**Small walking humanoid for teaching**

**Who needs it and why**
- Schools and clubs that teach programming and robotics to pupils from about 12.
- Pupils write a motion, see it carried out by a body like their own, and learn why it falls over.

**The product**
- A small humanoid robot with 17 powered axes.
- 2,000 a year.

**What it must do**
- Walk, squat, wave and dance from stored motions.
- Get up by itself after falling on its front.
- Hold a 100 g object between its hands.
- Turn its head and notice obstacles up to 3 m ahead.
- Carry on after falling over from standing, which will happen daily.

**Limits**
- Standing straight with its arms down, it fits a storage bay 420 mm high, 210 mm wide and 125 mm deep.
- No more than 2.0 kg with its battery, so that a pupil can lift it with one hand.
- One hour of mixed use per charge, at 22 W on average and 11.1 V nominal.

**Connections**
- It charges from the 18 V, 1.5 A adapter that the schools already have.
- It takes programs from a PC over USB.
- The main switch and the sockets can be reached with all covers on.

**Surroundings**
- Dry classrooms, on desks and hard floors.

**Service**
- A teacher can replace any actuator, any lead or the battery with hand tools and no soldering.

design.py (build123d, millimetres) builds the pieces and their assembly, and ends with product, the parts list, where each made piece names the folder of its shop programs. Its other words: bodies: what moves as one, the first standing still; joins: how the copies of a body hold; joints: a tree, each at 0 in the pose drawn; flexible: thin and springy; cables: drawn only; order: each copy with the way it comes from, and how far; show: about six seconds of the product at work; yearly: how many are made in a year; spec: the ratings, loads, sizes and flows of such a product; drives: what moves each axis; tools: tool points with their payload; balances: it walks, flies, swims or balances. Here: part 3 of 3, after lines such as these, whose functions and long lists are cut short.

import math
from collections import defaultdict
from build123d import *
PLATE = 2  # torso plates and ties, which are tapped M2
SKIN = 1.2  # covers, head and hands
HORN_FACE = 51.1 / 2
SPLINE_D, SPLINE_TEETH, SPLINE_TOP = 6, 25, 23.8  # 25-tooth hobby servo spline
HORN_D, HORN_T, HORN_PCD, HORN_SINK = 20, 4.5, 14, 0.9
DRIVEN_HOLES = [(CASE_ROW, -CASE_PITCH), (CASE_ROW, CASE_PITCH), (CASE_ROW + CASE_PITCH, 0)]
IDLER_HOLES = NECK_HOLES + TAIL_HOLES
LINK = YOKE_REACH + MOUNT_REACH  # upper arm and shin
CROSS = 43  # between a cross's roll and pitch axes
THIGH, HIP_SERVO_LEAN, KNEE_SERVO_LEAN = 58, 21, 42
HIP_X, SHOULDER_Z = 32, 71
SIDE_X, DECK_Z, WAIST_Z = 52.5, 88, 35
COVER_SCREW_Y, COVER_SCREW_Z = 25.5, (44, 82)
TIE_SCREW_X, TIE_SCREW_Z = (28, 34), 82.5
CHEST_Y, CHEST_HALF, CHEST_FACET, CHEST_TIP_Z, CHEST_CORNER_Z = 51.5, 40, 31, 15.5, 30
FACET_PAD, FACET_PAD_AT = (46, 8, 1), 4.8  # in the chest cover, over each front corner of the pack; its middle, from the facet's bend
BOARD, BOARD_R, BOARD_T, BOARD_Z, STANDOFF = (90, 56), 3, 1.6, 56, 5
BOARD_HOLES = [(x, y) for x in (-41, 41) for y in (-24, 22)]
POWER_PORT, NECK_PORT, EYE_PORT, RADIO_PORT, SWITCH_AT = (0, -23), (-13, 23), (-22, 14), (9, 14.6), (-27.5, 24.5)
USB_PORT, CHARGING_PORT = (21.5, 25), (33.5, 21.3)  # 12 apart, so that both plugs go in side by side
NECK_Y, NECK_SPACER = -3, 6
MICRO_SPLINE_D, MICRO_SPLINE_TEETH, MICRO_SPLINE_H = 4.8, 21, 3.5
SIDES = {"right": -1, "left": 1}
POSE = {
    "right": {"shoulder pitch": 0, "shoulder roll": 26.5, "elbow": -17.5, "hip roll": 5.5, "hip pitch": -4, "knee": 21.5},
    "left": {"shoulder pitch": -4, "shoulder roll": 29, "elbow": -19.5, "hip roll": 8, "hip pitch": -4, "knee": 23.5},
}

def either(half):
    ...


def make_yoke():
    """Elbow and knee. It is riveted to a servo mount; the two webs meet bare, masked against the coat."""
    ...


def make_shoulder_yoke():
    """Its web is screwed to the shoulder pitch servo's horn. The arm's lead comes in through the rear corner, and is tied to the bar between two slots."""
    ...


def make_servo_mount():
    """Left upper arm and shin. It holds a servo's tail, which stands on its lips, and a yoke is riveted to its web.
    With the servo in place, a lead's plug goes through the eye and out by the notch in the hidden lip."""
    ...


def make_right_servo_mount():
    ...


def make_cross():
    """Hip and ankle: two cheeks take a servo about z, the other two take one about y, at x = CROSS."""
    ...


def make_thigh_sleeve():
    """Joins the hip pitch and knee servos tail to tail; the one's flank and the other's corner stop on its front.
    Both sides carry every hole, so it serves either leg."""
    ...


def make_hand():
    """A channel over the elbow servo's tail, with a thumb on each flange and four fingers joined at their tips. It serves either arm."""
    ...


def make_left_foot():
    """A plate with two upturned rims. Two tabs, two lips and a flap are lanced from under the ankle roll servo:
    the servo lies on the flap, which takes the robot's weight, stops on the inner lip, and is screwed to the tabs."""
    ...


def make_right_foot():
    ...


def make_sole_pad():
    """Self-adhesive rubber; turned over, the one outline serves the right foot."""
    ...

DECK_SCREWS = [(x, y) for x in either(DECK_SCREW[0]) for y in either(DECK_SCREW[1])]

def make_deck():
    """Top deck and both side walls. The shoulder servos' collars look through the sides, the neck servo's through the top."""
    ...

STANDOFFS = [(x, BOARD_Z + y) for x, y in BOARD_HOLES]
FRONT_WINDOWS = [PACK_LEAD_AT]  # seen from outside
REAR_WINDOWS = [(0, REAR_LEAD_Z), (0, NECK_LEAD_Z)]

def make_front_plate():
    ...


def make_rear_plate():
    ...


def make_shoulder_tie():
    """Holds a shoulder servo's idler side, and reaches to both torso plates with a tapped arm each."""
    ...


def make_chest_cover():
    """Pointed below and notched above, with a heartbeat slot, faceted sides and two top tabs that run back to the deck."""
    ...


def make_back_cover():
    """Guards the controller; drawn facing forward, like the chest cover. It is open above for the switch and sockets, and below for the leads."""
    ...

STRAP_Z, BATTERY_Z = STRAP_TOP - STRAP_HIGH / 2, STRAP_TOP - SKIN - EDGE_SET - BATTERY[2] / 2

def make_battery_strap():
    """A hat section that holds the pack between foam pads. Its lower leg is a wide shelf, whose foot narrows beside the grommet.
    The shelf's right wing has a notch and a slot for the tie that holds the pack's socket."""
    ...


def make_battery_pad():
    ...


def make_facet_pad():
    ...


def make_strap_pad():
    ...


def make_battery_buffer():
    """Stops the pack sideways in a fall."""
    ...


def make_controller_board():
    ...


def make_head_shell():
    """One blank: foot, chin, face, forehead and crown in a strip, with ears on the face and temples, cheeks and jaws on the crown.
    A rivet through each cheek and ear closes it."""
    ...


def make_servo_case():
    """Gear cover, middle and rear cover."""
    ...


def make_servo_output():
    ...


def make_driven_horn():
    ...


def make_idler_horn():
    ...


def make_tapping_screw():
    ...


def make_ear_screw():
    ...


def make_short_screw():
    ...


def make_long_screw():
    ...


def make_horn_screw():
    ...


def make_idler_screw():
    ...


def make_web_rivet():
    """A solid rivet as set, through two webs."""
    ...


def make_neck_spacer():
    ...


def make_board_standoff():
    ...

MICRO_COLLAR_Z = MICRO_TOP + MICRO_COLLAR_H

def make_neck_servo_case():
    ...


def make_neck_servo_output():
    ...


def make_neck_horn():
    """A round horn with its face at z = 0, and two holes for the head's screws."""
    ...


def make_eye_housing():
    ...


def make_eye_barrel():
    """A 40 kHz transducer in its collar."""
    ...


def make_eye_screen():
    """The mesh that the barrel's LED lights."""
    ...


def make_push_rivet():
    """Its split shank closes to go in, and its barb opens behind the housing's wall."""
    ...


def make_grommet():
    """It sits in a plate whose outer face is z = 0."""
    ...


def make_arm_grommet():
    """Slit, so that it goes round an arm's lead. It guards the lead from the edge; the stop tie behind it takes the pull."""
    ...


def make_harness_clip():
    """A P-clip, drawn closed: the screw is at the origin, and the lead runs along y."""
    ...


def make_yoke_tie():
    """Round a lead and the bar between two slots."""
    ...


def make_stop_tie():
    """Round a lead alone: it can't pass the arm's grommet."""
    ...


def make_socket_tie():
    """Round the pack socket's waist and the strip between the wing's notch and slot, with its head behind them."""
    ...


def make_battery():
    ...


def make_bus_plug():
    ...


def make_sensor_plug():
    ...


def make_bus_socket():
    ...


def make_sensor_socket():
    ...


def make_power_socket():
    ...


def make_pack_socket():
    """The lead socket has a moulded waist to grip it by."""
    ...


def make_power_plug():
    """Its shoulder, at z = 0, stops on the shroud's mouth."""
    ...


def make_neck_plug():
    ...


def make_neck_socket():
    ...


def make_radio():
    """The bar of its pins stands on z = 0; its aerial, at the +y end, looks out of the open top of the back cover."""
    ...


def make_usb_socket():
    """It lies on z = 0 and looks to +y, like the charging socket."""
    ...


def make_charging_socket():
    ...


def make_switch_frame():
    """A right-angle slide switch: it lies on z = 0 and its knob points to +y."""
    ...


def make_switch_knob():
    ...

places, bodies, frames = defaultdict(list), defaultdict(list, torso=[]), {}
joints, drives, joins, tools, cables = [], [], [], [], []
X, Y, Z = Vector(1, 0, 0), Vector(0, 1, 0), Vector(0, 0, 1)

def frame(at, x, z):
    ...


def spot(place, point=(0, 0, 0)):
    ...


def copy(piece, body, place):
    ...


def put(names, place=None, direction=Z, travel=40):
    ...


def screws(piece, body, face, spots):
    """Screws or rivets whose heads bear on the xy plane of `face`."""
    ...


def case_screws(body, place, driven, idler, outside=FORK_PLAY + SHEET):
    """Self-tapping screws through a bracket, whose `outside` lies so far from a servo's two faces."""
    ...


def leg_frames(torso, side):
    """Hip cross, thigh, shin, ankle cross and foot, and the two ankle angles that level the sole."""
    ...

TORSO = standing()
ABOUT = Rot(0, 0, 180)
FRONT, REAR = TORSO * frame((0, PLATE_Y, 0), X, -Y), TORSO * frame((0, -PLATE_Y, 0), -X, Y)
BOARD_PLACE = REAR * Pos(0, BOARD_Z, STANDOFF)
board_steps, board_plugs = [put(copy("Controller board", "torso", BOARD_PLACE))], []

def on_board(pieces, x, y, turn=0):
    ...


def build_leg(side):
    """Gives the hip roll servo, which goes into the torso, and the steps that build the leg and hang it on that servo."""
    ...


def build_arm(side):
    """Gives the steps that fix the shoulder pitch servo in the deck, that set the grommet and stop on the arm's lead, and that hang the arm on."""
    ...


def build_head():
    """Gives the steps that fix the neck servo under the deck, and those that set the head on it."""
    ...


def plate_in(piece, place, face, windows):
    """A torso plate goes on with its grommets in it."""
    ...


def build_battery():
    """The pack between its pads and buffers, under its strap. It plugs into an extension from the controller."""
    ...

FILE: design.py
def build_torso():
    """Deck, plates, battery, controller and covers round the servos of the limbs; gives the whole order."""
    (hips, legs), (shoulders, grommets, arms), (neck, head) = zip(*map(build_leg, SIDES)), zip(*map(build_arm, SIDES)), build_head()
    ties = [(x, TIE_SCREW_Z) for at in TIE_SCREW_X for x in either(at)]
    order = [put(copy("Deck", "torso", TORSO)), *sum(shoulders, []), *neck]
    order += [*plate_in("Rear plate", TORSO * ABOUT, REAR, REAR_WINDOWS), screws("Short screw", "torso", REAR, ties)]
    for hip in hips:
        order += [put(hip.unit, TORSO, -Y, 40), *case_screws("torso", hip.place, [], IDLER_HOLES, PLATE)]
    order += [*plate_in("Front plate", TORSO, FRONT, FRONT_WINDOWS), screws("Short screw", "torso", FRONT, ties)]
    for hip in hips:
        order += case_screws("torso", hip.place, DRIVEN_HOLES, [], PLATE)
    order += [screws("Short screw", "torso", TORSO * Pos(0, 0, DECK_Z), DECK_SCREWS), *build_battery()]

    on_board(["Switch frame", "Switch knob"], *SWITCH_AT)
    on_board(["Radio"], *RADIO_PORT)
    on_board(["USB socket"], *USB_PORT)
    on_board(["Charging socket"], *CHARGING_PORT)
    order += [put([copy("Board standoff", "torso", REAR * Pos(*at)) for at in STANDOFFS], REAR, Z, 8), {"group": "controller", "steps": board_steps}]
    order += [put("@controller", REAR, Z, 20), screws("Short screw", "torso", BOARD_PLACE * Pos(0, 0, BOARD_T), BOARD_HOLES)]
    order += [*sum(legs, []), *board_plugs, *sum(grommets, [])]

    chest_steps = [put(copy("Chest cover", "torso", TORSO))]
    for s in SIDES.values():
        facet = TORSO * Pos(s * CHEST_HALF, -CHEST_Y, BATTERY_Z) * Rot(0, 0, s * CHEST_FACET) * frame((s * FACET_PAD_AT, SKIN, 0), Z, Y)
        chest_steps.append(put(copy("Facet pad", "torso", facet), facet, Z, 10))
        joins.append([*chest_steps[-1]["put"], "Chest cover-1", "glue"])
    order.append({"group": "chest", "steps": chest_steps})
    for cover, place in (("@chest", TORSO), (copy("Back cover", "torso", TORSO * ABOUT), TORSO * ABOUT)):
        order.append(put(cover, place, -Y, 40))
        for way in (1, -1):
            wall = place * frame((way * SIDE_X, -COVER_SCREW_Y, 0), way * Y, way * X)
            order.append(screws("Short screw", "torso", wall, [(0, z) for z in COVER_SCREW_Z]))
    return order + sum(arms, []) + head


order = build_torso()

if __name__ == "__main__":

    def copies(piece, shape):
        return [place * shape for place in places[piece]]

    assembly = Compound(
        children=[
            *copies("Deck", make_deck()),  # Deck
            *copies("Front plate", make_front_plate()),  # Front plate
            *copies("Rear plate", make_rear_plate()),  # Rear plate
            *copies("Shoulder tie", make_shoulder_tie()),  # Shoulder tie
            *copies("Chest cover", make_chest_cover()),  # Chest cover
            *copies("Back cover", make_back_cover()),  # Back cover
            *copies("Battery strap", make_battery_strap()),  # Battery strap
            *copies("Battery pad", make_battery_pad()),  # Battery pad
            *copies("Strap pad", make_strap_pad()),  # Strap pad
            *copies("Facet pad", make_facet_pad()),  # Facet pad
            *copies("Battery buffer", make_battery_buffer()),  # Battery buffer
            *copies("Controller board", make_controller_board()),  # Controller board
            *copies("Head shell", make_head_shell()),  # Head shell
            *copies("Yoke", make_yoke()),  # Yoke
            *copies("Shoulder yoke", make_shoulder_yoke()),  # Shoulder yoke
            *copies("Servo mount", make_servo_mount()),  # Servo mount
            *copies("Right servo mount", make_right_servo_mount()),  # Right servo mount
            *copies("Hand", make_hand()),  # Hand
            *copies("Cross", make_cross()),  # Cross
            *copies("Thigh sleeve", make_thigh_sleeve()),  # Thigh sleeve
            *copies("Left foot", make_left_foot()),  # Left foot
            *copies("Right foot", make_right_foot()),  # Right foot
            *copies("Sole pad", make_sole_pad()),  # Sole pad
            *copies("Servo case", make_servo_case()),  # Servo case
            *copies("Servo output", make_servo_output()),  # Servo output
            *copies("Driven horn", make_driven_horn()),  # Driven horn
            *copies("Idler horn", make_idler_horn()),  # Idler horn
            *copies("Neck servo case", make_neck_servo_case()),  # Neck servo case
            *copies("Neck servo output", make_neck_servo_output()),  # Neck servo output
            *copies("Neck horn", make_neck_horn()),  # Neck horn
            *copies("Eye housing", make_eye_housing()),  # Eye housing
            *copies("Eye barrel", make_eye_barrel()),  # Eye barrel
            *copies("Eye screen", make_eye_screen()),  # Eye screen
            *copies("Battery", make_battery()),  # Battery
            *copies("Switch frame", make_switch_frame()),  # Switch frame
            *copies("Switch knob", make_switch_knob()),  # Switch knob
            *copies("Power socket", make_power_socket()),  # Power socket
            *copies("Pack socket", make_pack_socket()),  # Pack socket
            *copies("Power plug", make_power_plug()),  # Power plug
            *copies("Bus socket", make_bus_socket()),  # Bus socket
            *copies("Bus plug", make_bus_plug()),  # Bus plug
            *copies("Sensor socket", make_sensor_socket()),  # Sensor socket
            *copies("Sensor plug", make_sensor_plug()),  # Sensor plug
            *copies("Neck socket", make_neck_socket()),  # Neck socket
            *copies("Neck plug", make_neck_plug()),  # Neck plug
            *copies("Radio", make_radio()),  # Radio
            *copies("USB socket", make_usb_socket()),  # USB socket
            *copies("Charging socket", make_charging_socket()),  # Charging socket
            *copies("Tapping screw", make_tapping_screw()),  # Tapping screw
            *copies("Clip screw", make_tapping_screw()),  # Clip screw
            *copies("Ear screw", make_ear_screw()),  # Ear screw
            *copies("Short screw", make_short_screw()),  # Short screw
            *copies("Long screw", make_long_screw()),  # Long screw
            *copies("Horn screw", make_horn_screw()),  # Horn screw
            *copies("Idler screw", make_idler_screw()),  # Idler screw
            *copies("Web rivet", make_web_rivet()),  # Web rivet
            *copies("Grommet", make_grommet()),  # Grommet
            *copies("Arm grommet", make_arm_grommet()),  # Arm grommet
            *copies("Harness clip", make_harness_clip()),  # Harness clip
            *copies("Yoke tie", make_yoke_tie()),  # Yoke tie
            *copies("Stop tie", make_stop_tie()),  # Stop tie
            *copies("Socket tie", make_socket_tie()),  # Socket tie
            *copies("Neck spacer", make_neck_spacer()),  # Neck spacer
            *copies("Board standoff", make_board_standoff()),  # Board standoff
            *copies("Push rivet", make_push_rivet()),  # Push rivet
        ]
    )


def made(name, material="aluminium 5052-H32", finish="#f1f1ef paint"):
    return {name: {"folder": name.lower().replace(" ", "_"), "material": material, "finish": finish}}


def bought(name, material, finish, grams, *threads):
    return {"bought": name, "material": material, "finish": finish, "grams": grams, **({"threads": list(threads)} if threads else {})}


def thread(d, start, end, at=(0, 0), male=False):
    return {"male": male, "d": d, "pitch": {2: 0.4, 3: 0.5}[d], "from": [*at, start], "to": [*at, end]}


def leg_turns(side, sway, lift):
    """The turns from the stance that keep a sole level and on its spot, or `lift` off it. The torso crouches, swayed from -1 (right) to 1 (left)."""
    s, tilt = SIDES[side], sway * SWAY_TILT
    *_, foot, ankle_pitch, ankle_roll = leg_frames(TORSO, side)
    hip = spot(Pos(TORSO.position + (sway * SWAY, *CROUCH)) * Rot(0, tilt, 0), (s * HIP_X, 0, 0))
    across, back, up = foot.position + (0, *lift) - hip
    splay, drop = math.degrees(math.atan2(s * across, -up)), math.hypot(across, up) - 2 * CROSS
    knee = 2 * math.degrees(math.acos(math.hypot(back, drop) / (THIGH + LINK)))  # thigh and shin are as long as each other
    pitch = math.degrees(math.atan2(back, drop)) - knee / 2
    angles = {"hip roll": splay + s * tilt, "hip pitch": pitch, "knee": knee, "ankle pitch": -pitch - knee, "ankle roll": -splay}
    stance = POSE[side] | {"ankle pitch": ankle_pitch, "ankle roll": ankle_roll}
    return {joint: round(angle - stance[joint], 1) for joint, angle in angles.items()}


def moves(seconds, head=0, **sides):
    angles = {joint["name"]: 0 for joint in joints} | {"head pan": head}
    return {"move": angles | {f"{side} {joint}": angle for side, values in sides.items() for joint, angle in values.items()}, "seconds": seconds}


def crouch(seconds, sway=0, lifted=None, head=0, **arms):
    legs = {side: leg_turns(side, sway, LIFT if side == lifted else (0, 0)) for side in SIDES}
    return moves(seconds, head, **{side: legs[side] | arms.get(side, {}) for side in SIDES})


def knee_lift(side, other):
    """The weight goes over the `other` foot with both soles down. Only then does this foot rise, and it comes down on its own spot."""
    way, out = SIDES[other], ARM_OUT["shoulder roll"]
    # In thirds: between two poses the free knee opens too early, and still presses its sole about 0.5 into the floor. Halves would press it about 1
    shares = (0, 1 / 3, 2 / 3, 1)
    none, some, most, whole = (crouch(0.2, way * share, **{other: {"shoulder roll": share * out}}) | {"steady": True} for share in shares)
    up = crouch(0.5, way, side, -15 * way, **{side: ARM_AHEAD, other: ARM_OUT})
    for leg, spread in zip((side, other), SPREAD):
        up["move"][f"{leg} hip roll"] += spread
    return [some, most, whole, up, crouch(0.5, way, **{other: ARM_OUT}), most, some, none]


BUS_SERVO = "serial bus servo LX-824HV with its horns, 9 to 12.6 V, 2 A stalled, 1.67 N m, metal gears, 240 deg"
MICRO_SERVO = "hobby servo micro 13 g, metal gears, 0.18 N m, 5 V, with round horn"
EYES = "ultrasonic ranging module with lit transducers, 40 kHz, 5 V 0.1 W, I2C"
SLIDE_SWITCH = "slide switch SPDT, right angle, 13 x 7, pins at 3.0, 50 V 0.5 A"
PACK = "lithium polymer battery of 3 pouch cells in a hard polycarbonate case, 11.1 V 2800 mAh, 20 A, with leads, thermistor and a protection board that balances the cells"
CABLE_TIE = "nylon cable tie, 2.5 wide, 80 N, drawn tight and cut off"
PILLAR = "male-female hexagon standoff M2 x 5 + 3, 4 across flats, brass"
SHEET_PIECES = ["Deck", "Front plate", "Rear plate", "Shoulder tie", "Chest cover", "Back cover", "Battery strap", "Head shell"]
SHEET_PIECES += ["Yoke", "Shoulder yoke", "Servo mount", "Right servo mount", "Hand", "Cross", "Thigh sleeve", "Left foot", "Right foot"]
# On one foot the weight stands 7 or more inside the sole's edge; the hip roll bears 0.54 N m at most and the knee 0.46. No sole is dragged
SWAY, SWAY_TILT, CROUCH, LIFT = 42, 15, (-6, -19), (-14, 20)  # the torso's way sideways, its tilt, and its way back and up; a foot's way back and up
SPREAD = (14, 10)  # the lifted leg swings out, and the standing hip tips the torso against it
ARM_AHEAD, ARM_OUT, WAVE = {"shoulder pitch": -70, "elbow": -25}, {"shoulder roll": 55}, {"shoulder roll": 105, "elbow": 65}

product = {
    "name": "17-axis bus-servo humanoid robot",
    "yearly": 2000,
    "pieces": {
        **{name: entry for piece in SHEET_PIECES for name, entry in made(piece).items()},
        **made("Sole pad", "rubber EPDM", "#2a2222 rubber"),
        **made("Battery pad", "foam", "black foam"),
        **made("Strap pad", "foam", "black foam"),
        **made("Facet pad", "foam", "black foam"),
        **made("Battery buffer", "foam", "black foam"),
        **made("Controller board", "FR4", "black plastic"),
        "Servo case": bought(BUS_SERVO, "PA6-GF30", "#1c1c1e plastic", 52, thread(3, 0.1 - HORN_FACE + HORN_SINK - 0.2, 9 - HORN_FACE)),
        "Servo output": bought(BUS_SERVO, "steel", "steel", 2, thread(3, SPLINE_TOP, SPLINE_TOP - 7)),
        "Driven horn": bought(BUS_SERVO, "PA6-GF30", "#141414 plastic", 1.5),
        "Idler horn": bought(BUS_SERVO, "acetal (POM)", "#141414 plastic", 1.5),
        "Neck servo case": bought(MICRO_SERVO, "PA6-GF30", "black plastic", 12.5),
        "Neck servo output": bought(MICRO_SERVO, "brass", "brass", 0.7, thread(2, MICRO_COLLAR_Z + MICRO_SPLINE_H, MICRO_COLLAR_Z + MICRO_SPLINE_H - 5)),
        "Neck horn": bought(MICRO_SERVO, "aluminium", "aluminium", 1.3),
        "Eye housing": bought(EYES, "ABS", "black plastic", 10),
        "Eye barrel": bought(EYES, "aluminium", "aluminium", 2),
        "Eye screen": bought(EYES, "PC", "#129cf5 plastic", 0.2),
        "Battery": bought(PACK, "lithium polymer", "#202024 plastic", 215),
        "Switch frame": bought(SLIDE_SWITCH, "steel", "zinc steel", 1.5),
        "Switch knob": bought(SLIDE_SWITCH, "PA6", "black plastic", 0.2),
        "Power socket": bought("XT30 board connector, 15 A, 30 A peak", "PA6", "black plastic", 0.9),
        "Pack socket": bought("XT30 lead connector with grip waist, male, 15 A, 30 A peak", "PA6", "black plastic", 0.9),
        "Power plug": bought("XT30 lead connector, female, 15 A, 30 A peak", "PA6", "black plastic", 1),
        "Bus socket": bought("JST PH header, 3 pins, 2.0 pitch", "PA6", "white plastic", 0.2),
        "Bus plug": bought("JST PH plug, 3 pins, 2.0 pitch, on its lead", "PA6", "white plastic", 0.2),
        "Sensor socket": bought("JST PH header, 4 pins, 2.0 pitch", "PA6", "white plastic", 0.3),
        "Sensor plug": bought("JST PH plug, 4 pins, 2.0 pitch, on its lead", "PA6", "white plastic", 0.3),
        "Neck socket": bought("shrouded header for a J-type servo plug, 3 pins, 2.54 pitch", "PA6", "black plastic", 0.3),
        "Neck plug": bought("J-type servo plug, 3 pins, 2.54 pitch, on its lead", "PA6", "black plastic", 0.4),
        "Radio": bought("Bluetooth LE serial module with aerial, 5 V 0.05 W, 4 pins", "FR4", "black plastic", 1.5),
        "USB socket": bought("USB-C receptacle, right angle, with shell legs through the board", "steel", "zinc steel", 1),
        "Charging socket": bought("DC socket for a 5.5 x 2.1 plug, right angle, through the board", "PA6", "black plastic", 2.5),
        # Machine screws come with a locking patch on their threads
        "Tapping screw": {"bought": "TAPPING 2x6", "finish": "nickel"},
        "Clip screw": {"bought": "TAPPING 2x6", "finish": "blackened steel"},
        "Ear screw": {"bought": "ISO7045 M2x5", "finish": "nickel"},
        "Short screw": {"bought": "ISO7045 M2x4", "finish": "nickel"},
        "Long screw": {"bought": "ISO7045 M2x6", "finish": "nickel"},
        "Horn screw": {"bought": "ISO7045 M3x6", "finish": "blackened steel"},
        "Idler screw": bought("washer-head screw M3x6, cross recess", "steel", "nickel", 0.7, thread(3, 0, -6, male=True)),
        "Web rivet": {"bought": "RIVET 2.5x3", "material": "aluminium 5052-H32", "finish": "#f1f1ef paint"},
        "Grommet": bought("oblong rubber grommet, opening 12 x 8, for sheet 2 thick", "rubber NBR", "black rubber", 0.2),
        "Arm grommet": bought("slit rubber grommet, bore 3, for sheet 2 thick", "rubber NBR", "black rubber", 0.1),
        "Harness clip": bought("nylon P-clip 2.4 x 5, for a 2 mm screw", "PA6", "black plastic", 0.1),
        **{name: bought(CABLE_TIE, "PA6", "black plastic", 0.15) for name in ("Yoke tie", "Stop tie", "Socket tie")},
        "Neck spacer": bought("hexagon standoff M2 x 6, tapped through, 4 across flats, brass", "brass", "brass", 0.55, thread(2, NECK_SPACER, 0)),
        "Board standoff": bought(PILLAR, "brass", "brass", 0.55, thread(2, STANDOFF, 1), thread(2, 0, -3, male=True)),
        "Push rivet": bought("nylon snap rivet 3 x 6.5, split shank, grip 4", "PA6", "#f2efe2 plastic", 0.1) | {"flexible": True},
    },
    "bodies": bodies,
    "joins": joins,
    "joints": joints,
    "drives": drives,  # peak is the stall torque; the rated torque is an estimate, a third of it
    "tools": tools,
    "balances": True,
    # Rails: the pack gives 11.1 V, 20 A at most, through 1.25 mm2 leads, two XT30 pairs and a 15 A fuse. The slide switch is the stop: it opens the
    # transistors that feed the left and the right servo rail, and with them the converter for 5 V, 3 A and the regulator for 3.3 V.
    # Each bus servo holds its own driver and potentiometer, and takes 2 A stalled. Three-core leads carry rail, ground and the half-duplex line.
    # The leads (0.35 mm2) have a PH plug at each end and chain the servos by their spare sockets, so each is changed alone. Each side has four chains:
    #   hip roll > hip pitch;  knee > ankle pitch > ankle roll;  shoulder pitch;  shoulder roll > elbow.
    # A chain's self-resetting fuse holds 2 A, which is what a PH contact bears, and opens by 4 A, two servos stalled; the shoulder pitch's holds 1.1 A.
    # Walking takes 2 A in all, and getting up 13 A for moments. No pose loads all sixteen servos to stall (32 A); a jam of that size opens the fuses.
    # Charging socket: an 18 V, 1.5 A adapter > fuse > blocking diode > the controller's three-cell charger, 1 A and then 12.6 V at the pack.
    # The full pack's 31.1 Wh last 1.4 hours at 22 W, and 1.1 hours once it is worn to 80%.
    # Neck servo: 5 V, 0.7 A stalled, and a pulse from the microcontroller, on its own lead, whose plug fits no other socket.
    # Eyes: 5 V, 20 mA, and the two-wire bus, on a four-core lead. Radio: 5 V, 10 mA, and a serial line, on the controller. The run button at
    # its top edge starts and ends the stored motion. The inertial sensor sits on the controller, on 3.3 V. There is no brake or fan.
    "cables": cables,
    "order": order,
    "show": [
        {"light": True, "seconds": 0.2},
        crouch(0.4),
        *knee_lift("left", "right"),
        *knee_lift("right", "left"),
        crouch(0.6, head=-50, right=WAVE, left=ARM_OUT),
        crouch(0.4, head=-50, right=WAVE | {"elbow": -5}, left=ARM_OUT),
        crouch(0.6, head=50, right=ARM_OUT, left=WAVE),
        moves(0.7),
    ],
    "spec": {"grams": 1890, "volts": 11.1, "watts": 22, "run_hours": 1},
}
